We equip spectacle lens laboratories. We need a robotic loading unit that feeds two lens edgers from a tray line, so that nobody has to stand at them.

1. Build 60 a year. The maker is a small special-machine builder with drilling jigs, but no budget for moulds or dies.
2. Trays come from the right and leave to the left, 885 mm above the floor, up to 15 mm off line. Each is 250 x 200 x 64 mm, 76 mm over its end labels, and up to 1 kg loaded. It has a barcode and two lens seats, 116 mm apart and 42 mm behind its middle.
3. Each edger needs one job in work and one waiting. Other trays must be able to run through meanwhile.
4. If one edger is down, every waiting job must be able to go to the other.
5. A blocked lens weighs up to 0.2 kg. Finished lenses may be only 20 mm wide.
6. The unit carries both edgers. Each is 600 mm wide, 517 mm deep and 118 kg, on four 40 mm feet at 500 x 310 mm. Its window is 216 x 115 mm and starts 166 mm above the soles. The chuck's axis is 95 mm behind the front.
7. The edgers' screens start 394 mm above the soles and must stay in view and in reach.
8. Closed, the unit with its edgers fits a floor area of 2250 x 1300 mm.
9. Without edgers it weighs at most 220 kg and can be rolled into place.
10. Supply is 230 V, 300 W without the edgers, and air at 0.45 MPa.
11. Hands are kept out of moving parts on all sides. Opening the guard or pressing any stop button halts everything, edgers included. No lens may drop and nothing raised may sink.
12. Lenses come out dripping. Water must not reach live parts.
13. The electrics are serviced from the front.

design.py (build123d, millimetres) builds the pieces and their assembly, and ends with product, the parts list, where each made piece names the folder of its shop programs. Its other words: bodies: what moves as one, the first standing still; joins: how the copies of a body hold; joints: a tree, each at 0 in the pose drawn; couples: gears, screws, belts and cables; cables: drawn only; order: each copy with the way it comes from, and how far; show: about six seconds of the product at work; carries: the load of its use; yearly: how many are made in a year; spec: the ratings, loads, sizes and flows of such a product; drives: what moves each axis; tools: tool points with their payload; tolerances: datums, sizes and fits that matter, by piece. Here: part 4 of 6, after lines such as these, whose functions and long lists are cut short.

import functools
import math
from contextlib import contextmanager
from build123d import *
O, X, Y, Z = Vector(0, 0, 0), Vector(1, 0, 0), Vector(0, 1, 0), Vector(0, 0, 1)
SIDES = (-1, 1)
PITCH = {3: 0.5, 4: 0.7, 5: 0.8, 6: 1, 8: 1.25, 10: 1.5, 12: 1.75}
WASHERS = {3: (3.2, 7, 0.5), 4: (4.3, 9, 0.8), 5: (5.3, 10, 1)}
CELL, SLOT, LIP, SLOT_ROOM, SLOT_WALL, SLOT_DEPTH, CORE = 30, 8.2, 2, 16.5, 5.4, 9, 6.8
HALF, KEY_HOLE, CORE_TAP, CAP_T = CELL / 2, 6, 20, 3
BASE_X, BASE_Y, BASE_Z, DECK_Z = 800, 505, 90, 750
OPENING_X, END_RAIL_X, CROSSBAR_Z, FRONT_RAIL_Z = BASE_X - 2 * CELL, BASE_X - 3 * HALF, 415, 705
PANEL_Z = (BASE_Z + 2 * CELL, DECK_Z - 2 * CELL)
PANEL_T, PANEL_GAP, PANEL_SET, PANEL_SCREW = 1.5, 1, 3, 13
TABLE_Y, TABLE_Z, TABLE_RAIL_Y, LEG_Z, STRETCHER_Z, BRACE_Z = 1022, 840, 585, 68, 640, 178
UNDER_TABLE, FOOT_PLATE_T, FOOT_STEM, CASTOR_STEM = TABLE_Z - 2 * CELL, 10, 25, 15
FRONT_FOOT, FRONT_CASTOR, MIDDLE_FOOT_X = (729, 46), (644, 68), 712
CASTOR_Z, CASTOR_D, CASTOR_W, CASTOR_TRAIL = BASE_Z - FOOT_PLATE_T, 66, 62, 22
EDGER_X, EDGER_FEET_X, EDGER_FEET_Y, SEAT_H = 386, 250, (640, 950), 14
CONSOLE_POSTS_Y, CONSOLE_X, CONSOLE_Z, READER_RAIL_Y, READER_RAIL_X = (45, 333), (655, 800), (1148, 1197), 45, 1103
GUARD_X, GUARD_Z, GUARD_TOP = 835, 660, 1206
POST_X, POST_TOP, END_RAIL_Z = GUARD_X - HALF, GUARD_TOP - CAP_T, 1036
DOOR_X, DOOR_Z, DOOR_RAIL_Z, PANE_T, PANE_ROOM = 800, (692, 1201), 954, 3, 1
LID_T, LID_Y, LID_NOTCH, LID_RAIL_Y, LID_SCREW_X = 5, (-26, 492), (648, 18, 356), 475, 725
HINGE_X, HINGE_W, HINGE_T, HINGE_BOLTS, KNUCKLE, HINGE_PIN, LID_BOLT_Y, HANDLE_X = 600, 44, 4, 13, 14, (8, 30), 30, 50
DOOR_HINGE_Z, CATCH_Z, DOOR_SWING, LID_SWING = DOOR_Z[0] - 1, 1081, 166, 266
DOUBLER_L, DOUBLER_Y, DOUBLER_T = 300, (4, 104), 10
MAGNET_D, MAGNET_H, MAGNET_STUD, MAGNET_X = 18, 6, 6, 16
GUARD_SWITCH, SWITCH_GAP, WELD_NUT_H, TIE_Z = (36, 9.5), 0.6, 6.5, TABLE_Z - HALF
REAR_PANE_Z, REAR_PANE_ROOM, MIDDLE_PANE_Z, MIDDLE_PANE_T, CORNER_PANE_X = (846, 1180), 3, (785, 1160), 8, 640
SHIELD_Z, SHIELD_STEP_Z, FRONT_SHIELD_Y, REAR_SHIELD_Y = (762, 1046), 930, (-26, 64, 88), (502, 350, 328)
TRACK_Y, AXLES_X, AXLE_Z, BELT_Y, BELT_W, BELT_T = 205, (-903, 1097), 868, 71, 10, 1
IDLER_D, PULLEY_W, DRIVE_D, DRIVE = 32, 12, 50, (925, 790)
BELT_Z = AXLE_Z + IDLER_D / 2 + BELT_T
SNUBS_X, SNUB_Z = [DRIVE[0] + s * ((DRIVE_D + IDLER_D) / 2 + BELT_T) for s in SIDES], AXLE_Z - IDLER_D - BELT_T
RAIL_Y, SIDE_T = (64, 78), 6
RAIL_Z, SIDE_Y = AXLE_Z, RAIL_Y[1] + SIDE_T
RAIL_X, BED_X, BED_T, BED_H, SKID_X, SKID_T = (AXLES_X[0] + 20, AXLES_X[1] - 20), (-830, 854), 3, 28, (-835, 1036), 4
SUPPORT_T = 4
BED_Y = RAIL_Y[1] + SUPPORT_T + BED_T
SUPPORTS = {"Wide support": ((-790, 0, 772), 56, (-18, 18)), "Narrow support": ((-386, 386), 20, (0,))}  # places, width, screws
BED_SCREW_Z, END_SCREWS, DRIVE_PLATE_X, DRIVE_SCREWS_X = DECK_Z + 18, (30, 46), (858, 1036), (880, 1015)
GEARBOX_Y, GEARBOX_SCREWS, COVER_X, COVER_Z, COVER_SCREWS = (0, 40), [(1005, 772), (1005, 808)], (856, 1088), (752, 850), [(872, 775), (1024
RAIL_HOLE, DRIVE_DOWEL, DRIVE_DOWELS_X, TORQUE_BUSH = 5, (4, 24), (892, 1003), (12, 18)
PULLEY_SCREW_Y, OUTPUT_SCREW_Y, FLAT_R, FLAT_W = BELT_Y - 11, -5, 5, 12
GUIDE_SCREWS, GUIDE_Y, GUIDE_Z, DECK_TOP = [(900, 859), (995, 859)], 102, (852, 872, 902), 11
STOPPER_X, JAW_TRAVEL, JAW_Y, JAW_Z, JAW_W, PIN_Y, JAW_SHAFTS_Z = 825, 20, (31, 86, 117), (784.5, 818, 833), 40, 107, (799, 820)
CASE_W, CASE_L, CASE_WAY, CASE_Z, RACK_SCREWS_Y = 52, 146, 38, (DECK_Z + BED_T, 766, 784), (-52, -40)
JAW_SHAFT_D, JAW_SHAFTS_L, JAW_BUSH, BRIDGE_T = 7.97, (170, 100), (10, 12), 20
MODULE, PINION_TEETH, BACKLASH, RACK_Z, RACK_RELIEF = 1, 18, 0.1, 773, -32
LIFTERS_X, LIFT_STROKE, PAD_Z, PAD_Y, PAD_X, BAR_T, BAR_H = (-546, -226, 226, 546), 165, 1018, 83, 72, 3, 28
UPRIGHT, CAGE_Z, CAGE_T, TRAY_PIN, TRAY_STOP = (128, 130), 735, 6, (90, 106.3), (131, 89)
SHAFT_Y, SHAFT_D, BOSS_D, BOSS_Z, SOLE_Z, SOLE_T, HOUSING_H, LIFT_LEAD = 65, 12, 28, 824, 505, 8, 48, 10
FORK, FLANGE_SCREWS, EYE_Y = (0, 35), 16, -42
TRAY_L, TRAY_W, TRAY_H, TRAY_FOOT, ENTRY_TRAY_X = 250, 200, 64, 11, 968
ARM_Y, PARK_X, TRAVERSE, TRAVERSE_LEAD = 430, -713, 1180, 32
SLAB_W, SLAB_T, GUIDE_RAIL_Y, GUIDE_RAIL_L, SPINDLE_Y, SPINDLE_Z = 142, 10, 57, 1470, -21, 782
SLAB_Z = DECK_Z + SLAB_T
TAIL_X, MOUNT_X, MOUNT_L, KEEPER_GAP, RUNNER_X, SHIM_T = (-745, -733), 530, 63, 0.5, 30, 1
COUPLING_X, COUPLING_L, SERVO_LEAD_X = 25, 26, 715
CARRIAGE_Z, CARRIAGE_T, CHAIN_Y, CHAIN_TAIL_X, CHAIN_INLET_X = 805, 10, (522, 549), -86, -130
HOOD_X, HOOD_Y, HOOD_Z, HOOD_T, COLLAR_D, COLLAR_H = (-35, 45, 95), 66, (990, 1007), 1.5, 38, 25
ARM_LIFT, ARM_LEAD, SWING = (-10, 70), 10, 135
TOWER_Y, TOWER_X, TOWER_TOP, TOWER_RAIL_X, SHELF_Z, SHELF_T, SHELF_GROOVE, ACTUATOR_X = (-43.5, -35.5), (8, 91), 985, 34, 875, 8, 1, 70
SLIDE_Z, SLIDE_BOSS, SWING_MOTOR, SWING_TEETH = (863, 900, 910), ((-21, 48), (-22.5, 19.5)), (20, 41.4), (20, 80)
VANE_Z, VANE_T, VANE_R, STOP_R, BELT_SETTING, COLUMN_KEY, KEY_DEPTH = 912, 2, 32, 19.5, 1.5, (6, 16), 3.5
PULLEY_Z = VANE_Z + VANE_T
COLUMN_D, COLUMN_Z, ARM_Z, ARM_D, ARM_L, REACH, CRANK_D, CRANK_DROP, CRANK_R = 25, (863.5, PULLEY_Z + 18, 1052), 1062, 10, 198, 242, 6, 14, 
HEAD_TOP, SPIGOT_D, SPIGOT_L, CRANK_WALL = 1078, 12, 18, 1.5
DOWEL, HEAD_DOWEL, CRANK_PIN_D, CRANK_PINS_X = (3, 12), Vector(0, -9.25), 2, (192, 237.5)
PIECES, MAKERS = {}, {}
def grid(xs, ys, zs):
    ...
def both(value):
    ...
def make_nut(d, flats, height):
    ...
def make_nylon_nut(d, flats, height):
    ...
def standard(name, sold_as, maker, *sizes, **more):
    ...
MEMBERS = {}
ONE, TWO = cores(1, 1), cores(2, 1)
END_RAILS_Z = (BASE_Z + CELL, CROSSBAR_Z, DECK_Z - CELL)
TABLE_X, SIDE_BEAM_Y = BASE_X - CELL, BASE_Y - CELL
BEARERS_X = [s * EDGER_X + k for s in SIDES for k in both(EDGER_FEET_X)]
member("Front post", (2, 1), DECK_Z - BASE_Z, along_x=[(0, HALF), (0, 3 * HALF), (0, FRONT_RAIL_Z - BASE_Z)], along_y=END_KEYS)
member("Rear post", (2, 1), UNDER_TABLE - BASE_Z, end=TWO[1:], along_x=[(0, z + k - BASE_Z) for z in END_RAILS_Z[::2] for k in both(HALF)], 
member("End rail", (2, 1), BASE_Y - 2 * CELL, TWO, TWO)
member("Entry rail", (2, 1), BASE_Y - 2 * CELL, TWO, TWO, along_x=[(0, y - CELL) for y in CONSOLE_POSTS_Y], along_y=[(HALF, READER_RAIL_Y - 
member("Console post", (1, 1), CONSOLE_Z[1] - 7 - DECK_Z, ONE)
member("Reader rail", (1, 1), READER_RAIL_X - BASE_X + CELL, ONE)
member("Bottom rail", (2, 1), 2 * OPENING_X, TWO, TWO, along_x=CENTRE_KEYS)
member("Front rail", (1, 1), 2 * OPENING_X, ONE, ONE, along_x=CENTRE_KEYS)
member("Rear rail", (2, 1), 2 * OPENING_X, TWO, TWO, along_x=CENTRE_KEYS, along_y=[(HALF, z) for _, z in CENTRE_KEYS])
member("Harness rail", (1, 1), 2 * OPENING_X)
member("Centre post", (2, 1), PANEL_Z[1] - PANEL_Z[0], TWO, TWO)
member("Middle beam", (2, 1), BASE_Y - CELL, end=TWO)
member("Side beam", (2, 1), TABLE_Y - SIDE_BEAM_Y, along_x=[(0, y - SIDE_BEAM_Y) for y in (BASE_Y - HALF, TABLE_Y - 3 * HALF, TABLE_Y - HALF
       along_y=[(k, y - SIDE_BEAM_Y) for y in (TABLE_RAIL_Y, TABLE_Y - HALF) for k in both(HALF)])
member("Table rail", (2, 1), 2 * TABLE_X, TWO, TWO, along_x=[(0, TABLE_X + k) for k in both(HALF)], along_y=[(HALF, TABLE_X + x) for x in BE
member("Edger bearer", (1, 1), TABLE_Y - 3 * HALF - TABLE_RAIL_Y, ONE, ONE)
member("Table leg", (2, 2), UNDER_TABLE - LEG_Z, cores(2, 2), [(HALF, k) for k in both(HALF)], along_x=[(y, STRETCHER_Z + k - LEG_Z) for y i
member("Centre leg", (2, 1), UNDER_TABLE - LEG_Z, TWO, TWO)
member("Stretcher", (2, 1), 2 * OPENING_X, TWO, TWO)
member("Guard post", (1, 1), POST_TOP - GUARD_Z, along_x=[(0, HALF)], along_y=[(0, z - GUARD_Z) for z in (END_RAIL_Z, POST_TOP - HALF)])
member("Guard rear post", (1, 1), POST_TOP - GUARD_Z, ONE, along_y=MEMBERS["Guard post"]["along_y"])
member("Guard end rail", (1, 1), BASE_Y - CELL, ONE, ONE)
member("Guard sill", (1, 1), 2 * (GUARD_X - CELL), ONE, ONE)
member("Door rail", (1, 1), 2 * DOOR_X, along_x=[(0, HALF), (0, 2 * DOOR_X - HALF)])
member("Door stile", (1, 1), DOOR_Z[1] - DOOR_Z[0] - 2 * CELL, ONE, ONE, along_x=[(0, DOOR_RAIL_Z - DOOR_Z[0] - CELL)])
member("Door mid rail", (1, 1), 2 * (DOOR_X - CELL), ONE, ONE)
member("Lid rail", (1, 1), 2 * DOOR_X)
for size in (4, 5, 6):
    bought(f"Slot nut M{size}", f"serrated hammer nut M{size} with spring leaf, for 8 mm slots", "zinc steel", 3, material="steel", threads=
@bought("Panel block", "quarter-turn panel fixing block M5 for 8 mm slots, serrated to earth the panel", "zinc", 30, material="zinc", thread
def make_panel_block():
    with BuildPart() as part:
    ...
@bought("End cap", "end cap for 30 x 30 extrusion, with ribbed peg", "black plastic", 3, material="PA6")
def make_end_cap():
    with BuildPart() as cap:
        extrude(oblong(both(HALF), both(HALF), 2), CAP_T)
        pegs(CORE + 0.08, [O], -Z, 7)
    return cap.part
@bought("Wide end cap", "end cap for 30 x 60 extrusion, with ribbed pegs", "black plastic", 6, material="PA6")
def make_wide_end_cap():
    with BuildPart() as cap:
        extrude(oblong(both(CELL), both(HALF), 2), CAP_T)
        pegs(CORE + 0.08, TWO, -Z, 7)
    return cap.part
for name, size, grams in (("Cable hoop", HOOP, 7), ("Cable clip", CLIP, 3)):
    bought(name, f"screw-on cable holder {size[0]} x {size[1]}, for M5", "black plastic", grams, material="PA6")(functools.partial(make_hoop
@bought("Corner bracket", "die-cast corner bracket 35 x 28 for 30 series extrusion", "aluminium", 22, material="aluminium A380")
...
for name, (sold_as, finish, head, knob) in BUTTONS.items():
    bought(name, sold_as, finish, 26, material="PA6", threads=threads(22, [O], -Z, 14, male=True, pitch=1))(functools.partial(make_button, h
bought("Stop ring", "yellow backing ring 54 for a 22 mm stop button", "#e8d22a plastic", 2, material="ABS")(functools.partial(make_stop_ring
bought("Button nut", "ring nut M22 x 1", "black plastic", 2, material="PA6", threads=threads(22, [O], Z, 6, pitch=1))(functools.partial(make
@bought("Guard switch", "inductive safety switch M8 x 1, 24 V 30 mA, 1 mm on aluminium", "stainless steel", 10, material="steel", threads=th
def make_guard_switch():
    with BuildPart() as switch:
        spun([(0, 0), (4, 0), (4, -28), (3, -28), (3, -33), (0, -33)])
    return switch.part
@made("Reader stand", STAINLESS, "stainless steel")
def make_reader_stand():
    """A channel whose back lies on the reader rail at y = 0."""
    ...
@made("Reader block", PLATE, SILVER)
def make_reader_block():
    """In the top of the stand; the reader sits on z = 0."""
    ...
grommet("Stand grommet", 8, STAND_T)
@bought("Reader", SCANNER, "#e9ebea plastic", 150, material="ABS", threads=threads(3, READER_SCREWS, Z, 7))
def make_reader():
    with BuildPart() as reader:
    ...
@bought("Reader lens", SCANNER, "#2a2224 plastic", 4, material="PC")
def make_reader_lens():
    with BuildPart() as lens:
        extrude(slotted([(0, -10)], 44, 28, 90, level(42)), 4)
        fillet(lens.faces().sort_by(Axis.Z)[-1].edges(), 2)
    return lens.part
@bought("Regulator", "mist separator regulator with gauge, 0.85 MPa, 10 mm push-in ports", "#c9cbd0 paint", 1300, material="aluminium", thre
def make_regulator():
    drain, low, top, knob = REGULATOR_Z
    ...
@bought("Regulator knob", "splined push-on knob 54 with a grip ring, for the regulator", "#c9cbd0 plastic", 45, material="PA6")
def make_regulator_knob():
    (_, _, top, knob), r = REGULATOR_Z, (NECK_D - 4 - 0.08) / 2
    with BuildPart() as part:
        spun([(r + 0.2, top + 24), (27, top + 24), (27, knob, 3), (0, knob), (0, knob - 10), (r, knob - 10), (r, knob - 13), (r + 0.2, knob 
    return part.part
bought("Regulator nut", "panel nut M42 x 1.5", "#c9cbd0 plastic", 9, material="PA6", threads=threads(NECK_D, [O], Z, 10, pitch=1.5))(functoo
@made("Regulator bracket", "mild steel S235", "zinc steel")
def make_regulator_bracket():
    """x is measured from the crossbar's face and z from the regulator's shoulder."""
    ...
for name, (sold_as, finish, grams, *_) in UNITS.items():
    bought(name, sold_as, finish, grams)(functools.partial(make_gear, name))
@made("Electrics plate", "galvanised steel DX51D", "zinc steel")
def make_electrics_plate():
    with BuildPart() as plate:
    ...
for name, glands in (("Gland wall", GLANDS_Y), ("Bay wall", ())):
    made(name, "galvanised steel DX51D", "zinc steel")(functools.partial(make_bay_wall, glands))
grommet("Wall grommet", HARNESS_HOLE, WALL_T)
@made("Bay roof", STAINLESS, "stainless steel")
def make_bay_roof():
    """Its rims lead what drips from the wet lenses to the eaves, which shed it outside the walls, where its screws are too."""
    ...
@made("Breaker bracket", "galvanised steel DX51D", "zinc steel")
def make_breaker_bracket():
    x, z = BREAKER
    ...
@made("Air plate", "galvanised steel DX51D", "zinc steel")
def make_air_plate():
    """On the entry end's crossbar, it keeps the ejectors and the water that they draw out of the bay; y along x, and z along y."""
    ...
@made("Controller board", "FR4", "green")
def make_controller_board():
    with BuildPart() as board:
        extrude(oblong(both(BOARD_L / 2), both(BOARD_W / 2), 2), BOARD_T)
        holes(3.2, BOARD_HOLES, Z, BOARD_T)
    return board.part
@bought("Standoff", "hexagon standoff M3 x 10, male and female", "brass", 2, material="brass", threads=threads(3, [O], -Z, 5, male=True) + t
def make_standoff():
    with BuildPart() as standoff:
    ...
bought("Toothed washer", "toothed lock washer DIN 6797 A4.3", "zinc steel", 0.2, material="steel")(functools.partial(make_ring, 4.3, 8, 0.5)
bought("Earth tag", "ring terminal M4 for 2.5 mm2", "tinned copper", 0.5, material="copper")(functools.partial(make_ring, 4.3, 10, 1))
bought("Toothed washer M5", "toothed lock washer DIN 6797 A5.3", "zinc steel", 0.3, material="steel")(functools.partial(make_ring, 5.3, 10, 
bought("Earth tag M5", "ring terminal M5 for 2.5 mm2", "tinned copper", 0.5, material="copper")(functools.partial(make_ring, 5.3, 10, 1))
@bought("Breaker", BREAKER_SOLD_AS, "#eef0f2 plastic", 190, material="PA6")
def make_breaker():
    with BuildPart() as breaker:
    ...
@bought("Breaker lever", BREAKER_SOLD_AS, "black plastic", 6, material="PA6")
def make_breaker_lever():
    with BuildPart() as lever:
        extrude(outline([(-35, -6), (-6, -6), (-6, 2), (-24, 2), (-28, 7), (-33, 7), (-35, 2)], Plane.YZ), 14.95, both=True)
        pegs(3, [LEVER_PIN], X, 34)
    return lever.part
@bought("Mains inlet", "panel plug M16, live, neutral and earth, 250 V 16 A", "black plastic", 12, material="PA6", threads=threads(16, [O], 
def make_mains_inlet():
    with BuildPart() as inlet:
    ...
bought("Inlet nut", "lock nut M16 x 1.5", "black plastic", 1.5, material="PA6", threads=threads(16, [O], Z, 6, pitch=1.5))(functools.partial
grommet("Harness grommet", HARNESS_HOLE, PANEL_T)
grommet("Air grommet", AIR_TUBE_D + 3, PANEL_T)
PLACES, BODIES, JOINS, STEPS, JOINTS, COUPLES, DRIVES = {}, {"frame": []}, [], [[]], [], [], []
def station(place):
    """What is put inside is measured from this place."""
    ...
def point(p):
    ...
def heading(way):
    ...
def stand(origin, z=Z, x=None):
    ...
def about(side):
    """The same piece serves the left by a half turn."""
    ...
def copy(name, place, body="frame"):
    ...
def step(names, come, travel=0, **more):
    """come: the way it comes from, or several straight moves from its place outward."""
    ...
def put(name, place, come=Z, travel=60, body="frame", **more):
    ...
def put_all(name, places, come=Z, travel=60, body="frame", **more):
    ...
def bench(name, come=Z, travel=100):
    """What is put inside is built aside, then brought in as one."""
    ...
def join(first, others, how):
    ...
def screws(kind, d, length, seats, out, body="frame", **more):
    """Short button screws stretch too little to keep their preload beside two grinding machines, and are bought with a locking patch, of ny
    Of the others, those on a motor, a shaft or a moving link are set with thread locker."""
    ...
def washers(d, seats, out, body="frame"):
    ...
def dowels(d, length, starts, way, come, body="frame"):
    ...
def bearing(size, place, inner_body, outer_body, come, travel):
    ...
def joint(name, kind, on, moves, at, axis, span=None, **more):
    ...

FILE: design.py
def copies(name):
    return [place * MAKERS[name]() for place in PLACES[name]]


def lay(name, start, z, x=None, come=Z, travel=60, body="frame", joints=("start", "end")):
    """Puts an extrusion with a button screw in each tapped core; the heads slide into the slots of its neighbours."""
    m, place = MEMBERS[name], stand(start, z, x)
    ends = [(m[end], at, out) for end, at, out in (("start", -LIP, -Z), ("end", m["length"] + LIP, Z)) if end in joints and m[end]]
    if not ends:
        return put(name, place, come, travel, body)
    with bench(f"{name} {len(PLACES.get(name, [])) + 1}", come, travel), station(place):
        bar = put(name, Location(), body=body)
        for spots, at, out in ends:
            screws("Button", 8, 16, [(u, v, at) for u, v in spots], out, body)
    return bar


def quarter_turn(name, seat, out, across, body="frame"):
    return put(name, stand(seat, out, across), out, 12, body, turn={"at": point(seat), "axis": heading(out), "angle": 90})


def slot_nuts(d, seats, out, slot, body="frame"):
    for seat in seats:
        quarter_turn(f"Slot nut M{d}", seat, out, slot.cross(out), body)


def slot_screws(d, t, seats, out, body="frame", kind="Button"):
    length = min(n for n in (8, 10, 12, 14, 16, 20) if n >= t + 5.5)
    return screws(kind, d, length, [Vector(p) + out * t for p in seats], out, body)


def mount(name, place, d, t, fixings, come=None, travel=40, body="frame", kind="Button"):
    """Screws a piece to slots; fixings are (seats on the extrusion's face, the way out of it, the slot's way)."""
    for seats, out, slot in fixings:
        slot_nuts(d, seats, out, slot, body)
    piece = put(name, place, come or fixings[0][1], travel, body)
    for seats, out, _ in fixings:
        slot_screws(d, t, seats, out, body, kind)
    return piece


def corner(at, first, second, slot=None):
    """A cast bracket in the corner at, whose legs run along first and second; slot: the way of the second leg's slot, if it runs across."""
    at = Vector(at)
    mount("Corner bracket", stand(at, second, first), 6, 4, [([at + first * HALF], second, first), ([at + second * HALF], first, slot or second)], (first + second).normalized(), 20)


def cap(bar, at, out, x=None, body="frame"):
    join(bar, put("End cap", stand(at, out, x), out, 12, body), "press")


def build_base():
    for s in SIDES:
        with bench(f"base end {s}", s * X):
            lay("Front post", (s * TABLE_X, HALF, BASE_Z), Z, s * X)
            for z in END_RAILS_Z[::-1]:
                lay("Entry rail" if s > 0 and z == END_RAILS_Z[-1] else "End rail", (s * END_RAIL_X, CELL, z), Y, Z, -Z, z)
            if s > 0:
                for y in CONSOLE_POSTS_Y:
                    lay("Console post", (END_RAIL_X, y, DECK_Z), Z, X, Y, BASE_Y - y)
                cap(lay("Reader rail", (TABLE_X, READER_RAIL_Y, DECK_Z - HALF), X, Z, Y, BASE_Y), (READER_RAIL_X, READER_RAIL_Y, DECK_Z - HALF), X)
            lay("Rear post", (s * TABLE_X, BASE_Y - HALF, BASE_Z), Z, s * X, Z, DECK_Z)
    for y, top, z in ((BASE_Y - HALF, "Rear rail", DECK_Z - CELL), (HALF, "Front rail", FRONT_RAIL_Z)):
        with bench(f"base {top}", -Z, DECK_Z):
            lay("Centre post", (0, y, PANEL_Z[0]), Z)
            lay("Bottom rail", (-OPENING_X, y, BASE_Z + CELL), X, Z, X, BASE_X)
            lay(top, (-OPENING_X, y, z), X, Z, X, BASE_X)
            if top == "Rear rail":
                lay("Middle beam", (0, 0, DECK_Z - HALF), Y, X, X, BASE_X)
    corner((HALF, CELL, DECK_Z - CELL), Y, -Z, X)
    for s in SIDES:
        seats = [(s * x, y, BASE_Z) for x, y in CORNER_SCREWS]
        place = Pos(0, 0, CASTOR_Z) if s > 0 else Pos(0, 0, BASE_Z) * Rot(0, 180, 0)
        mount("Corner plate", place, 6, FOOT_PLATE_T, [(seats[:1], -Z, X), (seats[1:], -Z, Y)], kind="Cap")
        put("Levelling foot", Pos(s * FRONT_FOOT[0], FRONT_FOOT[1]), -Z, 30)
        put("Castor", Pos(s * FRONT_CASTOR[0], FRONT_CASTOR[1]) * Rot(0, 0, 180), -Z, 20)
        x = s * MIDDLE_FOOT_X
        mount("Base foot plate", Pos(x, BASE_Y - HALF, CASTOR_Z), 6, FOOT_PLATE_T, [(grid([x + k for k in both(HALF)], [BASE_Y - HALF], [BASE_Z]), -Z, X)], kind="Cap")
        put("Levelling foot", Pos(x, BASE_Y - HALF + FOOT_OFFSET), -Z, 30)


def leg_foot(x, y, turn):
    with station(Pos(x, y) * Rot(0, 0, turn)):
        put("Foot plate", Pos(0, 0, LEG_Z - FOOT_PLATE_T), -Z, 20)
        screws("Button", 8, 25, [(u, v, LEG_Z - FOOT_PLATE_T) for u, v in TWO], -Z)
        put("Table foot", Pos(0, FOOT_OFFSET), -Z, 30)


EDGER_SEATS = {s: [] for s in SIDES}


def build_table():
    rails = (TABLE_RAIL_Y, TABLE_Y - HALF)
    with bench("table", Y, 80):
        lay("Table rail", (-TABLE_X, rails[0], TABLE_Z - CELL), X, Z)
        for x in BEARERS_X:
            lay("Edger bearer", (x, rails[0] + HALF, TABLE_Z - HALF), Y, X, X, BASE_X - x)
        lay("Table rail", (-TABLE_X, rails[1], TABLE_Z - CELL), X, Z, X, 2 * BASE_X)
        for y in rails:
            lay("Centre leg", (0, y, LEG_Z), Z, X, X, BASE_X + CELL, joints=("end",))
        for s in SIDES:
            beam = lay("Side beam", (s * (BASE_X - HALF), SIDE_BEAM_Y, TABLE_Z - CELL), Y, Z, Y, 580)
            lay("Table leg", (s * TABLE_X, TABLE_Y - CELL, LEG_Z), Z, s * X, Y, 80, joints=("end",))
            join(beam, put("Wide end cap", stand((s * (BASE_X - HALF), TABLE_Y, TABLE_Z - CELL), Y, Z), Y, 12), "press")
        lay("Stretcher", (-OPENING_X, TABLE_Y - 3 * HALF, STRETCHER_Z), X, Z, -Z, STRETCHER_Z)
        for s in SIDES:
            corner((s * (BASE_X - HALF), TABLE_Y - 2 * CELL, UNDER_TABLE), -Y, -Z)
            corner((s * OPENING_X, rails[1], UNDER_TABLE), -s * X, -Z)
            corner((s * OPENING_X, TABLE_Y - 3 * HALF, STRETCHER_Z - CELL), -s * X, -Z)
            for y in rails:
                corner((s * CELL, y, UNDER_TABLE), s * X, -Z)
            with station(Pos(s * TABLE_X, TABLE_Y - CELL) * Rot(0, 0, -s * 45)):
                put("Leg castor", Location(), -Z, 20)
                screws("Cap", 8, 25, LEG_CASTOR_SCREWS, -Z)
                put("Castor foot", Location(), -Z, 30)
        leg_foot(0, rails[0], 0)
        leg_foot(0, rails[1], 180)
    for p in grid(BEARERS_X, EDGER_FEET_Y, [TABLE_Z]):
        EDGER_SEATS[1 if p.X > 0 else -1].append(mount("Edger seat", Pos(p), 6, 6, [([p], Z, Y)], kind="Cap"))


def build_guard():
    for s in SIDES:
        x, zs = s * (BASE_X - HALF), [GUARD_Z + z for z in TAB_SCREWS]
        mount("Sill bracket", Pos(x, 0, GUARD_Z) * Rot(0, 0, 180), 6, TAB_T, [(grid([x], [0], zs), -Y, Z)])
        mount("Post bracket", Pos(s * BASE_X, BASE_Y - HALF, GUARD_Z) * Rot(0, 0, -s * 90), 6, TAB_T, [(grid([s * BASE_X], [BASE_Y - HALF], zs), s * X, Z)])
    seats = grid(both(BASE_X - HALF), [-HALF], [GUARD_Z])
    with bench("guard sill", Z, 60):
        lay("Guard sill", (CELL - GUARD_X, -HALF, GUARD_Z + HALF), X)
        slot_nuts(6, seats, -Z, X)
    slot_screws(6, TAB_T, seats, -Z)
    for s in SIDES:
        with bench(f"guard end {s}", Z, 560):
            front = lay("Guard post", (s * POST_X, -HALF, GUARD_Z), Z)
            lay("Guard end rail", (s * POST_X, 0, END_RAIL_Z), Y, X, Z, 200)
            rear = lay("Guard rear post", (s * POST_X, BASE_Y - HALF, GUARD_Z), Z, X, Z, 400, joints=())
            lay("Guard end rail", (s * POST_X, 0, POST_TOP - HALF), Y, X, Z, 50)
            window = (s * POST_X, END_WINDOW[0] / 2, sum(END_PANE_Z) / 2), s * X, *END_WINDOW
            panel_blocks(*window)
            hang_panel("End pane", *window, PANE_T)
            cap(front, (s * POST_X, -HALF, POST_TOP), Z)
            cap(rear, (s * POST_X, BASE_Y - HALF, POST_TOP), Z)
        cap(front, (s * POST_X, -HALF, GUARD_Z), -Z)
        screws("Button", 8, 16, [(s * POST_X, BASE_Y - HALF, GUARD_Z - TAB_T)], -Z)
        mount("Post tie", stand((s * BASE_X, BASE_Y, TIE_Z), -Y, -s * Z), 6, TAB_T,
              [(grid([s * BASE_X], [BASE_Y - k for k in TAB_SCREWS], [TIE_Z]), s * X, Y), ([(s * POST_X, BASE_Y, TIE_Z)], Y, Z)], (s * X + Y).normalized())
        mount("End strip", Pos(s * TABLE_X, sum(STRIP_Y) / 2, DECK_Z) * about(s), 5, PANEL_T, [(grid([s * TABLE_X], STRIP_SCREWS_Y, [DECK_Z - HALF]), s * X, Y)])
        for name, ys in (("Front shield", FRONT_SHIELD_Y), ("Rear shield", REAR_SHIELD_Y)):
            seats = [(s * GUARD_X, y, z) for y, z in shield_screws(ys)]
            mount(name, stand((GUARD_X if s > 0 else -GUARD_X - PANEL_T, 0, 0), X, Y), 5, PANEL_T, [(seats[:2], s * X, Z), (seats[2:], s * X, Y)])
        x, z = s * (GUARD_X - CELL), DOOR_Z[1] - CELL - MAGNET_H
        seats = grid([x], [BASE_Y - HALF], [z + k for k in TAB_SCREWS])
        slot_nuts(6, seats, -s * X, Z)
        with bench(f"lid rest {s}", -s * X, 40), station(Pos(x, LID_RAIL_Y, z) * about(-s)):
            rest, switch = put("Lid rest", Location()), Vector(GUARD_SWITCH)
            join(rest, put("Weld nut", stand(switch - Z * TAB_T, -Z), -Z, 10), "weld")
            put("Guard switch", Pos(switch + Z * (MAGNET_H - SWITCH_GAP)), Z, 40)
            put("Thin nut M8", stand(switch - Z * (TAB_T + WELD_NUT_H), -Z), -Z, 35)
        slot_screws(6, TAB_T, seats, -s * X)


def close_guard():
    for s in SIDES:
        middle = Vector(s * POST_X, BASE_Y, sum(REAR_PANE_Z) / 2)
        mount("Rear pane", stand(middle, Y, -s * X), 5, LID_T, [([middle + Z * p.Y for p in REAR_PANE_SCREWS], Y, Z)])
        seats = [(s * x, y, TABLE_Z) for x, y in CORNER_PANE_SCREWS]
        place = Pos(0, 0, TABLE_Z) if s > 0 else Pos(0, 0, TABLE_Z + LID_T) * Rot(0, 180, 0)
        mount("Corner pane", place, 5, LID_T, [(seats[:1], Z, Y), (seats[1:], Z, X)])
    mount("Middle pane", Location(), 5, MIDDLE_PANE_T, [(MIDDLE_PANE_SCREWS, Y, X)])


def build_door():
    """A screw at each end keeps it shut. Its hinges hold 56 N m, so it stays wherever it is let go: level it asks 23, or 40 with the lid folded on it.
    They run free upward. To fold it right down, the lid is slid off first."""
    glass, axis = -HALF - SLOT / 2 + PANE_T, Vector(0, -CELL - K, DOOR_HINGE_Z)
    with bench("door", -Y, 80):
        middle = lay("Door mid rail", (CELL - DOOR_X, -HALF, DOOR_RAIL_Z), X, body="door")
        for s in SIDES:
            lay("Door stile", (s * (DOOR_X - HALF), -HALF, DOOR_Z[0] + CELL), Z, X, Z, 260, "door", joints=())
        for (name, zs), way, z in zip(PANES.items(), (-Z, Z), (DOOR_Z[0] + HALF, DOOR_Z[1] - HALF)):
            pane = put(name, stand((0, glass, sum(zs) / 2), -Y), way, 260, "door")
            screws("Button", 8, 16, grid(both(DOOR_X - HALF), [-HALF], [z - way.Z * (HALF - LIP)]), way, "door")
            rail = lay("Door rail", (-DOOR_X, -HALF, z), X, Z, X, 2 * DOOR_X + CELL, "door")
            for edge, out in zip(zs, (Z, -Z)):
                put("Glazing strip", stand((0, glass, edge), out, Y.cross(out)), out, 8, "door")
            join(pane, rail if way.Z < 0 else middle, "rests")  # it is also wedged by its two strips
            for s in SIDES:
                cap(rail, (s * DOOR_X, -HALF, z), s * X, body="door")
        join(pane, put_all("Door sign", [stand(p, -Y) for p in grid(both(SIGN_X), [glass - PANE_T], [CATCH_Z])], -Y, 20, "door"), "glue")
    for x in (*both(HINGE_X), *both(HINGE_X / 3)):
        rows = {body: grid([x + k for k in both(HINGE_BOLTS)], [-CELL], [axis.Z + up]) for body, up in zip(("frame", "door"), both(16))}
        for body, seats in rows.items():
            slot_nuts(5, seats, -Y, X, body)
        hinge = step([copy("Sill leaf", Pos(axis + X * x)), copy("Door leaf", Pos(axis + X * x), "door")], -Y, 30)
        for body, seats in rows.items():
            slot_screws(5, HINGE_T, seats, -Y, body)
    locks, turns = ("left door screw", "right door screw"), 11 * 360
    for s, lock in zip(SIDES, locks):
        seat = Vector(s * GUARD_X, -HALF, CATCH_Z)
        slot_nuts(5, [seat], s * X, Z)
        mount("Door catch", Pos(s * GUARD_X, -CELL, CATCH_Z) * Rot(0, 0 if s > 0 else 180, 0), 5, PANEL_T,
              [(grid([s * (DOOR_X - HALF)], [-CELL], [CATCH_Z + k for k in both(11)]), -Y, Z)], (s * X - Y).normalized(), body="door")
        slot_screws(5, PANEL_T, [seat], s * X, lock)
        joint(lock, "screw", "frame", lock, seat, s * X, (0, turns), pitch=PITCH[5], comes_out=True)
    joint("door", "hinge", "frame", "door", axis, X, (0, DOOR_SWING), after={**dict.fromkeys(locks, turns), "lid.turn": 90, "lid.slide": HINGE_PIN[1] + 2}, holds_by=hinge)


def build_lid():
    """Its hinges hold 36 N m against the 21 of its weight: it stays at any angle, and 112 N at the handle lift it. Two magnets keep it shut.
    Upright, it slides off its hinges to the right."""
    under = DOOR_Z[1] - DOUBLER_T
    seats = grid([p.X - HINGE_W for p in LID_BOLTS], [-CELL], [DOOR_Z[1] - HALF])
    slot_nuts(5, seats, -Y, X, "door")
    with bench("lid", Z, 80):
        rail = lay("Lid rail", (-DOOR_X, LID_RAIL_Y, DOOR_Z[1] - HALF), X, body="lid")
        for s in SIDES:
            cap(rail, (s * DOOR_X, LID_RAIL_Y, DOOR_Z[1] - HALF), s * X, body="lid")
        catches = grid(both(GUARD_X - CELL - MAGNET_X), [LID_RAIL_Y], [DOOR_Z[1] - CELL])
        slot_nuts(4, catches, -Z, X, "lid")
        put_all("Lid magnet", [stand(p, -Z) for p in catches], -Z, 10, "lid")
        grips = grid(both(HANDLE_X), [LID_RAIL_Y], [DOOR_Z[1]])
        slot_nuts(5, grips, Z, X, "lid")
        lid = mount("Lid", Pos(0, 0, DOOR_Z[1]), 5, LID_T, [(grid(both(LID_SCREW_X), [LID_RAIL_Y], [DOOR_Z[1]]), Z, X)], body="lid")
        put("Lid handle", Pos(0, LID_RAIL_Y, GUARD_TOP), body="lid")
        slot_screws(5, LID_T + 8, grips, Z, "lid", "Cap")
        for x in LID_HINGES_X:
            place = Pos(x + HINGE_W / 2, 0, under) if x > 0 else Pos(x + HINGE_W / 2, 0, DOOR_Z[1]) * Rot(0, 180, 0)
            join(lid, put("Lid doubler", place, -Z, 15, "lid"), "glue")
            hinge = step([copy("Lid hinge base", Pos(LID_AXIS + X * x), "door"), copy("Lid hinge strap", Pos(LID_AXIS + X * x), "lid")], Z, 60)
        screws("Button", 5, 30, [p + Z * (GUARD_TOP + HINGE_T) for p in LID_BOLTS], Z, "lid")
        washers(5, [p + Z * under for p in LID_BOLTS], -Z, "lid")
        put_all(standard("Lock nut M5", "ISO7040 M5", make_nylon_nut, 5, 8, 4.7), [stand(p + Z * (under - 1), -Z) for p in LID_BOLTS], -Z, 15, "lid")
    slot_screws(5, HINGE_T, seats, -Y, "door")
    joint("lid", "turn-slide", "door", "lid", LID_AXIS, X, range={"turn": [0, LID_SWING], "slide": [0, HINGE_PIN[1] + 2]}, after={"lid.turn": 90}, comes_out=True, holds_by=hinge)


TOOLS = []


def motor(name, place, come, travel, rotor_body, body="frame", brake=False):
    parts = [copy(f"{name} stator", place, body), copy(f"{name} rotor", place, rotor_body), *([copy(f"{name} brake", place, body)] if brake else [])]
    return step(parts, come, travel)[:2]


def locked_nut(seat, out, earthed=False):
    """An M4 nut on a toothed washer, which also bites through paint to earth a panel."""
    put("Toothed washer", stand(seat, out), out, 10)
    if earthed:
        put("Earth tag", stand(seat + out * 0.5, out), out, 10)
    put(standard("Nut M4", "ISO4032 M4", make_nut, 4, 7, 3.2), stand(seat + out * (1.5 if earthed else 0.5), out), out, 10)


def home_switch(target, looks, wall, body="frame", name="Home switch"):
    """target: where the metal that it senses passes; wall: how far behind that its lock nut seats, on the wall's back."""
    put(name, stand(Vector(target) - looks * SWITCH_GAP, looks), -looks, 30, body)
    put("Thin nut M5", stand(Vector(target) - looks * wall, -looks), -looks, 20, body)


def follow(follows, drive, between, **how):
    COUPLES.append({"follows": follows, "drive": drive, "between": list(between), **how})


def drive(name, by, rated, peak, speed, **more):
    DRIVES.append({"joint": name, "by": list(by), "rated": rated, "peak": peak, "speed": speed, **more})


def screw_force(torque, lead):
    """Newtons from a ball screw at 90% efficiency."""
    return round(2 * math.pi * torque * 900 / lead)


def build_lifter(n):
    cage, spindle, seat = f"lifter {n}", f"lifter {n} screw", Pos(0, 0, SOLE_Z - SOLE_T)
    with bench(f"lifter {n}", -Z, 330):
        screw, nut = step([copy("Lifter screw", seat, spindle), copy("Lifter nut", Pos(0, 0, CAGE_Z), cage)], Z)
        sole = put("Lifter sole", seat, -Z, 50)
        with station(seat):
            rings = [bearing("608", Pos(0, 0, z), spindle, "frame", -Z, 40) for z in (-7, -14)]
            put("Shim ring 8", Pos(0, 0, -15), -Z, 25, spindle)
            put("Bearing nut M8", Pos(0, 0, -19), -Z, 20, spindle)
            coupling = put("Lifter coupling", Pos(0, 0, -43), -Z, 20, spindle)
            put("Bearing housing", Location(), -Z, 55)
            stator, rotor = motor("Lifter", Pos(0, 0, -HOUSING_H), -Z, 25, spindle, brake=True)
            screws("Cap", 3, 60, [p + Z * SOLE_T for p in MOTOR_HOLES], Z)
        join(coupling, [screw, rotor], "clamp")
        join(screw, [inner for inner, _ in rings], "press")
        put("Fork sensor", Pos(FORK[0], FORK[1], SOLE_Z), Z, 25)
        screws("Button", 3, 8, [p + Vector(FORK[0], FORK[1], SOLE_Z + 3) for p in FORK_HOLES], Z)
        shafts = put_all("Guide shaft", [Pos(0, y, SOLE_Z) for y in both(SHAFT_Y)], Z, 20)
        screws("Cap", 6, 20, grid([0], both(SHAFT_Y), [SOLE_Z - SOLE_T]), -Z)
        for shaft, ring in zip(shafts, put_all("Buffer ring", [Pos(0, y, SOLE_Z) for y in both(SHAFT_Y)], Z, SHAFT_L + 5)):
            join(shaft, ring, "press")
        put_all("Ball bushing", [Pos(0, y, CAGE_Z) for y in both(SHAFT_Y)], Z, 130, cage)
        with bench(f"cage {n}", Z, 80):
            put("Cage plate", Pos(0, 0, CAGE_Z), body=cage)
            put_all("Cage rib", [about(s) * stand((CAGE_X, 0, CAGE_Z), -Y, -X) for s in SIDES], -Z, 20, cage)
            put_all("Lifter upright", [Pos(p + Z * (CAGE_Z + CAGE_T)) for p in UPRIGHTS], Z, 20, cage)
            screws("Button", 8, 25, [p + Z * (CAGE_Z - 3) for p in UPRIGHTS], -Z, cage)
            put("Home vane", Pos(VANE_SCREW + Z * CAGE_Z), -Z, 20, cage)
            screws("Button", 4, 6, [VANE_SCREW + Z * (CAGE_Z - 1)], -Z, cage)
            for s in SIDES:
                with station(about(s)):
                    for x in both(UPRIGHT[0]):
                        mount("Setting plate", stand((x, CAGE_Y, SETTING_Z), Y), 5, BAR_T, [([(x, CAGE_Y, SETTING_Z)], Y, Z)], body=cage)
        screws("Cap", 4, 12, [p + Vector(0, y, CAGE_Z - 6) for y in (-SHAFT_Y, 0, SHAFT_Y) for p in FLANGE_HOLES], -Z, cage)
    screws("Button", 6, 40, grid([0], both(SHAFT_Y), [BOSS_Z]), Z)
    for s in SIDES:
        seats = grid(both(UPRIGHT[0]), [s * CAGE_Y], [BAR_SCREW_Z])
        pins, stops = (grid(both(x), [s * y], [PAD_Z]) for x, y in (TRAY_PIN, TRAY_STOP))
        slot_nuts(5, seats, s * Y, Z, cage)
        with bench(f"tray bar {n} {s}", s * Y, 80):
            bar = put("Tray bar", Pos(0, 0, PAD_Z) * about(s), body=cage)
            for name, spots in (("Tray pin", pins), ("Tray stop", stops[:1]), ("Tray cone", stops[1:])):
                put_all(name, map(Pos, spots), Z, 12, cage)
            screws("Button", 4, 10, [p - Z * BAR_T for p in pins + stops], -Z, cage)
        slot_screws(5, BAR_T, seats, s * Y, cage)
    joint(cage, "slide", "frame", cage, (0, 0, CAGE_Z), Z, (-LIFT_STROKE, 0))
    joint(spindle, "hinge", "frame", spindle, (0, 0, SOLE_Z), Z)
    follow(spindle, cage, (screw, nut), ratio=-360 / LIFT_LEAD, unit=True)
    drive(cage, (stator, rotor), screw_force(0.2, LIFT_LEAD), screw_force(0.35, LIFT_LEAD), 100, brake=True)
    TOOLS.append({"on": bar, "at": point((0, 0, PAD_Z)), "payload_kg": 1})


def build_stopper():
    z0, floor, top = CASE_Z
    jaws = {1: "front jaw", -1: "rear jaw"}
    with bench("stopper", Z, 130):
        put("Stopper case", Pos(0, 0, z0))
        with bench("stopper motor", -Z, 40):
            stator, rotor = motor("Stopper", Pos(0, 0, z0), Z, 0, "stopper pinion")
            pinion = put("Stopper pinion", Pos(0, 0, RACK_Z + 0.5), Z, 25, "stopper pinion")
            screws("Set", 3, 4, [(6.5, 0, RACK_Z - 4)], X, "stopper pinion")
        screws("Cap", 3, 16, [p + Z * floor for p in MOTOR_HOLES], Z)
        home_switch(CASE_SWITCH + Z * (RACK_Z - 3), Z, RACK_Z - 3 - z0)
        bridge = put("Stopper bridge", stand((0, BRIDGE_T / 2, top), -Y))
        screws("Cap", 3, 16, [p + Z * (top + 10) for p in BRIDGE_SCREWS], Z)
        for name, length, z in zip(JAW_SHAFTS, JAW_SHAFTS_L, JAW_SHAFTS_Z):
            join(bridge, put(name, stand((0, -length / 2, z), Y), Y, length / 2 + 20), "press")
        racks = {}
        for s, body in jaws.items():
            with station(about(s)), bench(body, -Y, 95):
                jaw = put("Stopper block", Location(), body=body)
                for name, y, z, out in (("Plain bush", JAW_Y[0], JAW_SHAFTS_Z[0], Y), ("Plain bush", JAW_Y[1], JAW_SHAFTS_Z[0], -Y), ("Steady bush", JAW_Y[0], JAW_SHAFTS_Z[1], Y)):
                    join(jaw, put(name, stand((0, -y, z), -out), out, 15, body), "press")
                racks[s] = put("Stopper rack", Pos(PITCH_R, 0, RACK_Z), -Z, 15, body)
                screws("Cap", 3, 16, grid([CASE_SWITCH.X], RACK_SCREWS_Y, [RACK_Z]), -Z, body)
                put("Stopper pin", Pos(0, -PIN_Y, JAW_Z[2]), Z, 20, body)
                screws("Cap", 5, 25, [(0, -PIN_Y, JAW_Z[1])], -Z, body)
    screws("Button", 4, 12, [p + Z * DECK_Z for p in CASE_SCREWS], -Z)
    joint("stopper", "hinge", "frame", "stopper pinion", (0, 0, RACK_Z), Z, (0, round(math.degrees(JAW_TRAVEL / PITCH_R))))
    for s, body in jaws.items():
        joint(body, "slide", "frame", body, (0, -s * JAW_Y[0], JAW_SHAFTS_Z[0]), s * Y)
        follow(body, "stopper", (racks[s], pinion), ratio=round(math.radians(PITCH_R), 5))
    drive("stopper", (stator, rotor), 0.2, 0.26, 320)


def build_idler(name, x, z, s, kind=None):
    """A pulley on its bearing and stud, inside the side plate; kind: of its screw."""
    with station(stand((x, s * BELT_Y, z), s * Y)):
        with bench(name, -Z, 12):
            wheel = put("Idler", Location(), body=name)
            join(wheel, bearing("608", Pos(0, 0, -3.5), "frame", name, Z, 15)[1], "press")
            put("Idler stud", Location(), -Z, 15)
            put("Idler spacer", Pos(0, 0, 3.5), Z, 10)
        if kind:
            screws(kind, 5, 18 if kind == "Button" else 16, [(0, 0, SIDE_Y - BELT_Y)], Z)
        joint(name, "hinge", "frame", name, O, s * Z)
    return wheel


BELTS = {}


def build_belts():
    with bench("belt frame", Z, 310):
        put("Conveyor deck", Pos(0, 0, RAIL_Z))
        for s in SIDES:
            put("Belt rail", Pos(0, s * BELT_Y, RAIL_Z), s * Y, 20)
        wheels = {s: {} for s in SIDES}
        with bench("conveyor drive", -Z, 60):
            shaft = put("Drive shaft", stand((DRIVE[0], 0, DRIVE[1]), Y), body="conveyor")
            case, output = step([copy("Conveyor motor", Pos(DRIVE[0], 0, DRIVE[1])), copy("Conveyor motor output", Pos(DRIVE[0], 0, DRIVE[1]), "conveyor")], Y, 110)
            screws("Set", 4, 6, [(DRIVE[0] + FLAT_R + 6, OUTPUT_SCREW_Y, DRIVE[1])], X, "conveyor")
            spacers = put_all("Gearbox spacer", [stand((x, GEARBOX_Y[1], z), Y) for x, z in GEARBOX_SCREWS], Y, 20)
            screws("Cap", 4, 45, [(x, GEARBOX_Y[1] + SPACER_SEAT, z) for x, z in GEARBOX_SCREWS], Y)
            pulleys = {}
            for s in SIDES:
                pulleys[s] = put("Drive pulley", stand((DRIVE[0], s * BELT_Y, DRIVE[1]), s * Y), s * Y, 40, "conveyor")
                screws("Set", 4, 6, [(DRIVE[0] + FLAT_R + 6, s * PULLEY_SCREW_Y, DRIVE[1])], X, "conveyor")
        for s in SIDES:
            BELTS[s] = put("Conveyor belt", Pos(0, s * BELT_Y), s * Y, 20)
            side = "rear" if s > 0 else "front"
            with bench(f"{side} drive plate", s * Y, 20):
                plate = put(f"{side.title()} drive plate", stand((0, SIDE_Y if s > 0 else -RAIL_Y[1], 0), -Y))
                inner, outer = bearing("6900", stand((DRIVE[0], s * RAIL_Y[1], DRIVE[1]), s * Y), "conveyor", "frame", s * Y, 12)
                if s > 0:
                    for spacer, bush in zip(spacers, put_all("Torque bush", [stand((x, RAIL_Y[1], z), Y) for x, z in GEARBOX_SCREWS], Y, 12)):
                        join(bush, [plate, spacer], "press")
            join(plate, outer, "press")
            join(shaft, inner, "press")
            screws("Countersunk", 4, 25, grid(DRIVE_SCREWS_X, [s * SIDE_Y], [RAIL_Z]), s * Y)
            join(plate, dowels(*DRIVE_DOWEL, grid(DRIVE_DOWELS_X, [s * SIDE_Y], [RAIL_Z]), -s * Y, s * Y), "press")
            for end, x, inward in (("exit", AXLES_X[0], X), ("entry", AXLES_X[1], -X)):
                put("Pulley plate", stand((x, s * RAIL_Y[1], AXLE_Z), s * Y, inward), s * Y, 15)
                screws("Button", 4, 18, [Vector(x, s * SIDE_Y, RAIL_Z) + inward * k for k in END_SCREWS], s * Y)
                wheels[s][f"{side} {end} pulley"] = build_idler(f"{side} {end} pulley", x, AXLE_Z, s, "Button")
            wheels[s][f"{side} snub"] = build_idler(f"{side} snub", SNUBS_X[0], SNUB_Z, s, "Countersunk")
            wheels[s][f"{side} tensioner"] = build_idler(f"{side} tensioner", SNUBS_X[1], SNUB_Z, s)
        put("Entry cover", Location(), -Z, 110)
        for s in SIDES:
            screws("Button", 4, 6, [(x, s * (SIDE_Y + PANEL_T), z) for x, z in COVER_SCREWS], s * Y)
            put("Tension slider", stand((SNUBS_X[1], s * SIDE_Y, SNUB_Z), s * Y), s * Y, 10)
            screws("Button", 5, 18, [(SNUBS_X[1], s * (SIDE_Y + 3), SNUB_Z)], s * Y)
        for s in SIDES:
            put_all("Lifter guide", [Pos(x, 0) * about(s) for x in LIFTERS_X], s * Y, 20)
        screws("Button", 4, 20, grid(LIFTER_SCREWS_X, [RAIL_Y[1] + PANEL_T], [RAIL_Z]), Y)
        for x in LIFTERS_X:
            with bench(f"sensor at {x}", -Z, 50):
                put("Sensor plate", Pos(x, 0))
                put("Tray sensor", Pos(x, EYE_Y, SENSOR_Z))
                screws("Button", 3, 6, [p + Vector(x, EYE_Y, SENSOR_Z - PANEL_T) for p in EYE_HOLES], -Z)
        screws("Button", 4, 25, grid(LIFTER_SCREWS_X, [-RAIL_Y[1] - 2 * PANEL_T], [RAIL_Z]), -Y)
        for s in SIDES:
            for name, (xs, _, _) in SUPPORTS.items():
                put_all(name, [stand((x, RAIL_Y[1] + SUPPORT_T if s > 0 else -RAIL_Y[1], 0), -Y) for x in xs], s * Y, 20)
            put_all("Support guide", [Pos(x, 0) * about(s) for x in SUPPORTS["Wide support"][0]], s * Y, 20)
            for (xs, _, ks), t in zip(SUPPORTS.values(), (PANEL_T, 0)):
                screws("Button", 4, 25, grid([x + k for x in xs for k in ks], [s * (RAIL_Y[1] + SUPPORT_T + t)], [RAIL_Z]), s * Y)
    for s in SIDES:
        screws("Button", 4, 8, grid(SUPPORT_SCREWS_X, [s * BED_Y], [BED_SCREW_Z]), s * Y)
    joint("conveyor", "hinge", "frame", "conveyor", (DRIVE[0], 0, DRIVE[1]), -Y)
    drive("conveyor", (case, output), 1.7, 2.5, 340)
    for s in SIDES:
        for name, wheel in wheels[s].items():
            follow(name, "conveyor", (wheel, pulleys[s]), belt=BELTS[s], **({} if name.endswith("pulley") else {"crossed": True}))
    with bench("entry guide", -Y, 30):
        put("Entry guide", Location())
        put("Entry sensor", stand((ENTRY_EYE[0], -GUIDE_Y - PANEL_T, ENTRY_EYE[1]), -Y), -Y, 20)
        screws("Button", 3, 6, [p + Vector(ENTRY_EYE[0], -GUIDE_Y, ENTRY_EYE[1]) for p in EYE_HOLES], Y)
    put("Rear entry guide", Location(), Y, 30)
    for s in SIDES:
        screws("Button", 4, 6, [(x, s * (SIDE_Y + PANEL_T), z) for x, z in GUIDE_SCREWS], s * Y)


def build_conveyor():
    with station(Pos(0, TRACK_Y)):
        slot_nuts(6, BED_SEATS, Z, Y)
        with bench("conveyor bed", Z, 900):
            put("Conveyor bed", Pos(0, 0, DECK_Z))
            put_all("Bed grommet", [Pos(p + Z * (DECK_Z + BED_T)) for p in BED_HOLES[1:]], Z, 10)
            bosses = grid(LIFTERS_X, both(SHAFT_Y), [DECK_Z])
            put_all("Shaft boss", [Pos(p + Z * BED_T) for p in bosses])
            screws("Button", 3, 8, [p + q for p in bosses for q in BOSS_SCREWS], -Z)
            for n, x in enumerate(LIFTERS_X, 1):
                with station(Pos(x, 0)):
                    build_lifter(n)
            with station(Pos(STOPPER_X, 0)):
                build_stopper()
        slot_screws(6, BED_T, BED_SEATS, Z)
        build_belts()


def load_trays():
    for n, x in enumerate(LIFTERS_X, 1):
        put("Tray", Pos(x, TRACK_Y, PAD_Z), Z, 100, f"tray {n}")
        joint(f"tray {n}", "slide", f"lifter {n}", f"tray {n}", (x, TRACK_Y, PAD_Z), Z, (0, 50), loose=True, after={"lid.turn": 90})
    put("Tray", Pos(ENTRY_TRAY_X, TRACK_Y, BELT_Z), Z, 100, "entry tray")
    # The belts carry this tray by friction, and slip under it at a stop
    joint("entry tray", "slide", "frame", "entry tray", (ENTRY_TRAY_X, TRACK_Y, BELT_Z), -X, (0, ENTRY_TRAY_X - AXLES_X[0] + TRAY_L), loose=True)


ARMS = {1: "left", -1: "right"}


def arm_station(s):
    return station(Pos(0, ARM_Y) * about(s))


def build_traverse(side):
    """Where the carriages come close, one arm is lifted over the other, and both are swung a little back.
    The absolute encoders tell the controller where both are from the start, and it keeps them apart."""
    carriage, spindle, along = f"{side} carriage", f"{side} traverse screw", lambda x: stand((x, SPINDLE_Y, SPINDLE_Z), X)
    at, servo = lambda x: Vector(x, SPINDLE_Y, SPINDLE_Z), MOUNT_X + MOUNT_L
    put("Mount shim", Pos(0, 0, SLAB_Z), Z, 20)
    with bench(f"{side} traverse", Z, 70):
        screw, nut = step([copy("Traverse screw", along(MOUNT_X), spindle), copy("Traverse nut", along(PARK_X), carriage)], Z)
        put("Nut block", Pos(at(PARK_X)), -X, 50, carriage)
        screws("Set", 4, 6, [at(PARK_X) - Y * 19], -Y, carriage)
        with bench(f"{side} keeper", X, 55):
            join(put("Screw keeper", along(MOUNT_X - 3)), put("Traverse buffer", along(MOUNT_X - 9), -X, 10), "glue")
        rings = [bearing("7000", along(MOUNT_X + k), spindle, "frame", X, 45) for k in (0, 8)]
        put("Shim ring 10", along(MOUNT_X + 16), X, 25, spindle)
        put("Bearing nut M10", along(MOUNT_X + 17), X, 25, spindle)
        coupling = put("Traverse coupling", stand(at(MOUNT_X + COUPLING_X), X, Z), X, 20, spindle)
        put("Servo mount", Pos(at(MOUNT_X)), X, 65)
        screws("Button", 3, 8, [at(MOUNT_X - 3) + Vector(0, p.X, p.Y) for p in KEEPER_HOLES], -X)
        stator, rotor, _ = step([copy("Servo stator", Pos(at(servo))), copy("Servo rotor", Pos(at(servo)), spindle), copy("Servo encoder", Pos(at(servo)))], X, SERVO_SHAFT + 7)
        screws("Cap", 4, 10, [at(servo + 5) + p for p in SERVO_HOLES], X)
        rings.append(bearing("6900", along(TAIL_X[1] - 8), spindle, "frame", -X, 15))
        with bench(f"{side} tail", -X, 25):
            join(put("Tail block", Pos(at(TAIL_X[0]))), put("Traverse buffer", along(TAIL_X[1]), X, 10), "glue")
    screws("Countersunk", 5, 16, [p + Z * DECK_Z for p in TAIL_SCREWS], -Z)
    washers(5, [p + Z * DECK_Z for p in MOUNT_SCREWS], -Z)
    screws("Button", 5, 18, [p + Z * (DECK_Z - WASHERS[5][2]) for p in MOUNT_SCREWS], -Z)
    home_switch(at(PARK_X) - Z * 18, Z, SPINDLE_Z - 18 - DECK_Z)
    join(coupling, [screw, rotor], "clamp")
    join(screw, [inner for inner, _ in rings], "press")
    joint(f"{side} traverse", "slide", "frame", carriage, at(PARK_X), X, (0, TRAVERSE), after={f"{side} lift": ARM_LIFT[1], "left swing": 10, "right swing": 10})
    joint(spindle, "hinge", "frame", spindle, at(MOUNT_X), X)
    follow(spindle, f"{side} traverse", (screw, nut), ratio=-360 / TRAVERSE_LEAD, unit=True)
    drive(f"{side} traverse", (stator, rotor), screw_force(0.48, TRAVERSE_LEAD), screw_force(1.43, TRAVERSE_LEAD), 500)

def build_arm(s, side):
    carriage, slide, arm, spindle, pinion = (f"{side} {part}" for part in ("carriage", "slide", "arm", "lift screw", "swing rotor"))
    low, plate, top = SLIDE_Z
    put_all("Carriage leg", [Pos(RUNNER_X, y, CARRIAGE_Z - LEG_H) for y in both(GUIDE_RAIL_Y)], body=carriage)
    put("Nut shim", Pos(0, 0, CARRIAGE_Z - SHIM_T), Z, 20, carriage)
    with bench(carriage):
        put("Carriage plate", Pos(0, 0, CARRIAGE_Z), body=carriage)
        put("Chain bracket", Pos(HEAD_X, s * CHAIN_SCREWS[0].Y, CARRIAGE_Z - BRACKET_T) * about(s), -Z, 15, carriage)
        screws("Countersunk", 4, 14, [(p.X, s * p.Y, FLOOR_Z) for p in CHAIN_SCREWS], Z, carriage)
        link = Vector(HEAD_X, s * (CHAIN_Y[s < 0] - ARM_Y), LINK_Z)
        put_all("Chain spacer", [Pos(link + p) for p in LINK_HOLES], -Z, 15, carriage)
        put("Chain end", stand(link, -Z), -Z, 15, carriage)
        screws("Button", 4, 18, [link + p - Z * 3 for p in LINK_HOLES], -Z, carriage)
        with bench(f"{side} tower"):
            put("Lift tower", stand((0, TOWER_Y[1], 0), -Y), body=carriage)
            _, runner = step([copy("Lift rail", stand((TOWER_RAIL_X, TOWER_Y[1], LIFT_RAIL_Z), Y, Z), carriage), copy("Lift runner", stand((TOWER_RAIL_X, TOWER_Y[1], LIFT_RUNNER_Z), Y, Z), slide)], Y, 30)
            seats = grid([TOWER_RAIL_X], [TOWER_Y[1] + 3.5], LIFT_RAIL_SCREWS_Z)
            screws("Cap", 3, 8, seats[2:], Y, carriage)
            screws("Cap", 3, 8, seats[:2], Y, carriage, aside={runner: heading(Z * 60)})
            # The lift homes upward, out of the work, on the edge of the runner's steel body; swing and traverse home after it, and the lifters on a cleared belt
            home_switch((LIFT_SWITCH[0], RUNNER_FACE, LIFT_SWITCH[1]), Y, RUNNER_FACE - TOWER_Y[0], carriage, "Short home switch")
            with bench(f"{side} lift drive", Y, 30), station(Pos(ACTUATOR_X, 0, SHELF_Z)):
                stator, rotor = motor("Lift", Location(), Z, 0, spindle, carriage, brake=True)
                nut = copy("Lift nut", Pos(0, 0, plate - SHELF_Z), slide)
                STEPS[-1][-1]["put"].append(nut)
                put("Motor shelf", Location(), Z, 120, carriage)
                screws("Cap", 3, 12, [p + Z * SHELF_T for p in MOTOR_HOLES], Z, carriage)
            screws("Cap", 4, 16, grid(SHELF_SCREWS_X, [TOWER_Y[0]], [SHELF_Z + SHELF_T / 2]), -Y, carriage)
        screws("Countersunk", 4, 16, [p + Z * CARRIAGE_Z for p in TOWER_SCREWS], -Z, carriage)
    screws("Countersunk", 3, 45, [p + Z * FLOOR_Z for p in LEG_SCREWS], Z, carriage)
    washers(4, [p + Z * FLOOR_Z for p in NUT_SCREWS], Z, carriage)
    screws("Button", 4, 20, [p + Z * (FLOOR_Z + WASHERS[4][2]) for p in NUT_SCREWS], Z, carriage)
    with bench(slide, Z, 140):
        body = put("Lift slide", Pos(0, 0, plate), body=slide)
        upper = bearing("6804", Pos(0, 0, BEARING_TOP - 7), arm, slide, -Z, 50)
        home_switch(SWING_SWITCH + Z * VANE_Z, Z, VANE_Z - plate, slide)
        join(body, dowels(*DOWEL, [SWING_STOP + Z * STOP_TOP], -Z, Z, slide), "press")
        put("Vane spacer", Pos(0, 0, BEARING_TOP), Z, 20, arm)
        put("Swing vane", Pos(0, 0, VANE_Z), Z, 20, arm)
        large = put("Column pulley", Pos(0, 0, PULLEY_Z), Z, 30, arm)
        with bench(f"{side} column", Z, 80):
            column = put("Column", Pos(0, 0, COLUMN_Z[0]), body=arm)
            put("Column key", Pos(KEY_FLOOR, 0, VANE_Z), X, 10, arm)
            join(column, put("Diamond pin", Pos(HEAD_DOWEL + Z * (COLUMN_Z[2] - DOWEL[1] / 2)), Z, 14, arm), "glue")  # turned to its place, and set in retaining compound
        # The column is pressed into the upper bearing while a tube can back its inner ring; the lower one follows under a sleeve that bears on both its rings
        put("Outer spacer", Pos(0, 0, low + 7), -Z, 45, slide)
        put("Inner spacer", Pos(0, 0, low + 7), -Z, 45, arm)
        lower = bearing("6804", Pos(0, 0, low), arm, slide, -Z, 12)
        put("Column keeper", Pos(0, 0, low - 3), -Z, 10, slide)
        screws("Button", 3, 8, [p + Z * (low - 3) for p in KEEPER_HOLES], -Z, slide)
        put("Column washer", Pos(0, 0, low - 3), -Z, 10, arm)
        screws("Button", 6, 16, [(0, 0, low - 3)], -Z, arm)
        screws("Set", 4, 6, [(-16, 0, PULLEY_Z + 14)], -X, arm)
    screws("Countersunk", 3, 45, [(TOWER_RAIL_X + p.X, SLIDE_BOSS[1][1], LIFT_RUNNER_Z + p.Y) for p in RUNNER_HOLES], Y, slide)
    screws("Set", 4, 6, [(ACTUATOR_X + 13, 0, (plate + top) / 2)], X, slide)
    buffer = Vector(LIFT_BUFFER[0], TOWER_Y[1], LIFT_BUFFER[1])
    put("Lift buffer", stand(buffer, Y), Y, 15, carriage)
    screws("Button", 4, 18, [buffer + Y * 10], Y, carriage)
    with bench(f"{side} swing drive", [-Z * 30, Y * 60]):
        swing_stator, swing_rotor = motor("Swing", Pos(*SWING_MOTOR, plate) * Rot(0, 0, 90), Z, 0, pinion, slide)
        small = put("Motor pulley", stand((*SWING_MOTOR, PULLEY_Z + 10), -Z), Z, 25, pinion)
        screws("Set", 3, 5, [Vector(*SWING_MOTOR, PULLEY_Z - 4) - X * 7.5], -X, pinion)
    belt = put("Swing belt", Pos(0, 0, PULLEY_Z + 2) * Rot(0, 0, X.get_angle(Vector(SWING_MOTOR))), body=slide, in_place="threaded")
    washers(3, [p + Z * top for p in SWING_SCREWS], Z, slide)
    screws("Button", 3, 14, [p + Z * (top + WASHERS[3][2]) for p in SWING_SCREWS], Z, slide)
    join(body, [upper[1], lower[1]], "press")
    join(column, [upper[0], lower[0]], "press")
    with bench(f"{side} hood", Z, 290):
        join(put("Hood shell", Location(), body=carriage), put("Hood roof", Location(), (X + Z).normalized(), 20, carriage), "weld")  # TIG, dressed before painting
        put_all("Tube grommet", [Pos(TUBE_HOLE.X, y, HOOD_Z[1]) for y in both(TUBE_HOLE.Y)], Z, 10, carriage)
        collar = put("Collar", Pos(0, 0, HOOD_Z[1]), body=carriage)
        screws("Button", 3, 8, [p + Z * (HOOD_Z[1] - HOOD_T) for p in COLLAR_SCREWS], -Z, carriage)
        join(collar, put("Column wiper", Pos(0, 0, HOOD_Z[1] + COLLAR_H - 4), Z, 10, carriage), "press")
    screws("Button", 3, 8, [p - X * HOOD_T for p in HOOD_SCREWS[:2]], -X, carriage)
    put_all("Carriage buffer", [stand(p + X * HOOD_T, X) for p in HOOD_SCREWS[2:]], X, 15, carriage)
    screws("Button", 3, 12, [p + X * (HOOD_T + 4) for p in HOOD_SCREWS[2:]], X, carriage)
    with bench(f"{side} hand", Z, 25):
        head = put("Arm head", Pos(0, 0, COLUMN_Z[2]), body=arm)
        tube = put("Arm tube", stand((ARM_ROOT, 0, ARM_Z), X), X, 25, arm)
        join(head, put("Vacuum pin", Pos(0, 0, ARM_Z + 2.5), Z, 15, arm), "press")
        crank = put("Crank tube", Pos(CRANK_X[0], 0, ARM_Z), X, 20, arm)
        holder = put("Cup holder", Pos(REACH, 0, ARM_Z - CRANK_DROP), X, 15, arm)
        for x, z, out, length, part in zip(CRANK_PINS_X, (ARM_Z, ARM_Z - CRANK_DROP), (-Z, Z), (4, 5), (tube, holder)):
            join(part, dowels(CRANK_PIN_D, length, [Vector(x, 0, z) + out * (CRANK_D / 2 - CRANK_WALL)], out, out, arm), "glue")
        cup = put("Suction cup", Pos(REACH, 0, ARM_Z - CRANK_DROP - 11), -Z, 10, arm)
        put("Rotary elbow", Pos(0, 0, HEAD_TOP), Z, 10, arm)
    for p, out in HEAD_SCREWS.items():
        screws("Set", 4, 6, [Vector(p) - out * 0.51], out, arm)
    join(tube, [head, crank], "glue")  # retaining compound, which also seals the vacuum way
    join(crank, holder, "glue")
    joint(f"{side} lift", "slide", carriage, slide, (0, 0, plate), Z, ARM_LIFT)
    joint(spindle, "hinge", carriage, spindle, (ACTUATOR_X, 0, SHELF_Z), Z)
    # A lens turns with the arm, 95 degrees from seat to chuck; the edger turns its chuck to meet the block's groove.
    # The range is the joint's own; at each place on the track the controller allows only what trays, guard and edgers leave free
    joint(f"{side} swing", "hinge", slide, arm, (0, 0, plate), s * Z, both(SWING))
    joint(pinion, "hinge", slide, pinion, (*SWING_MOTOR, plate), s * Z)
    follow(spindle, f"{side} lift", (rotor, nut), ratio=-360 / ARM_LEAD, unit=True)
    follow(pinion, f"{side} swing", (small, large), belt=belt)
    drive(f"{side} lift", (stator, rotor), screw_force(0.15, ARM_LEAD), screw_force(0.24, ARM_LEAD), 200, brake=True)
    drive(f"{side} swing", (swing_stator, swing_rotor), 1.7, 1.9, 180)
    TOOLS.append({"on": cup, "at": point((REACH, 0, ARM_Z - CRANK_DROP - 29)), "payload_kg": 0.2})
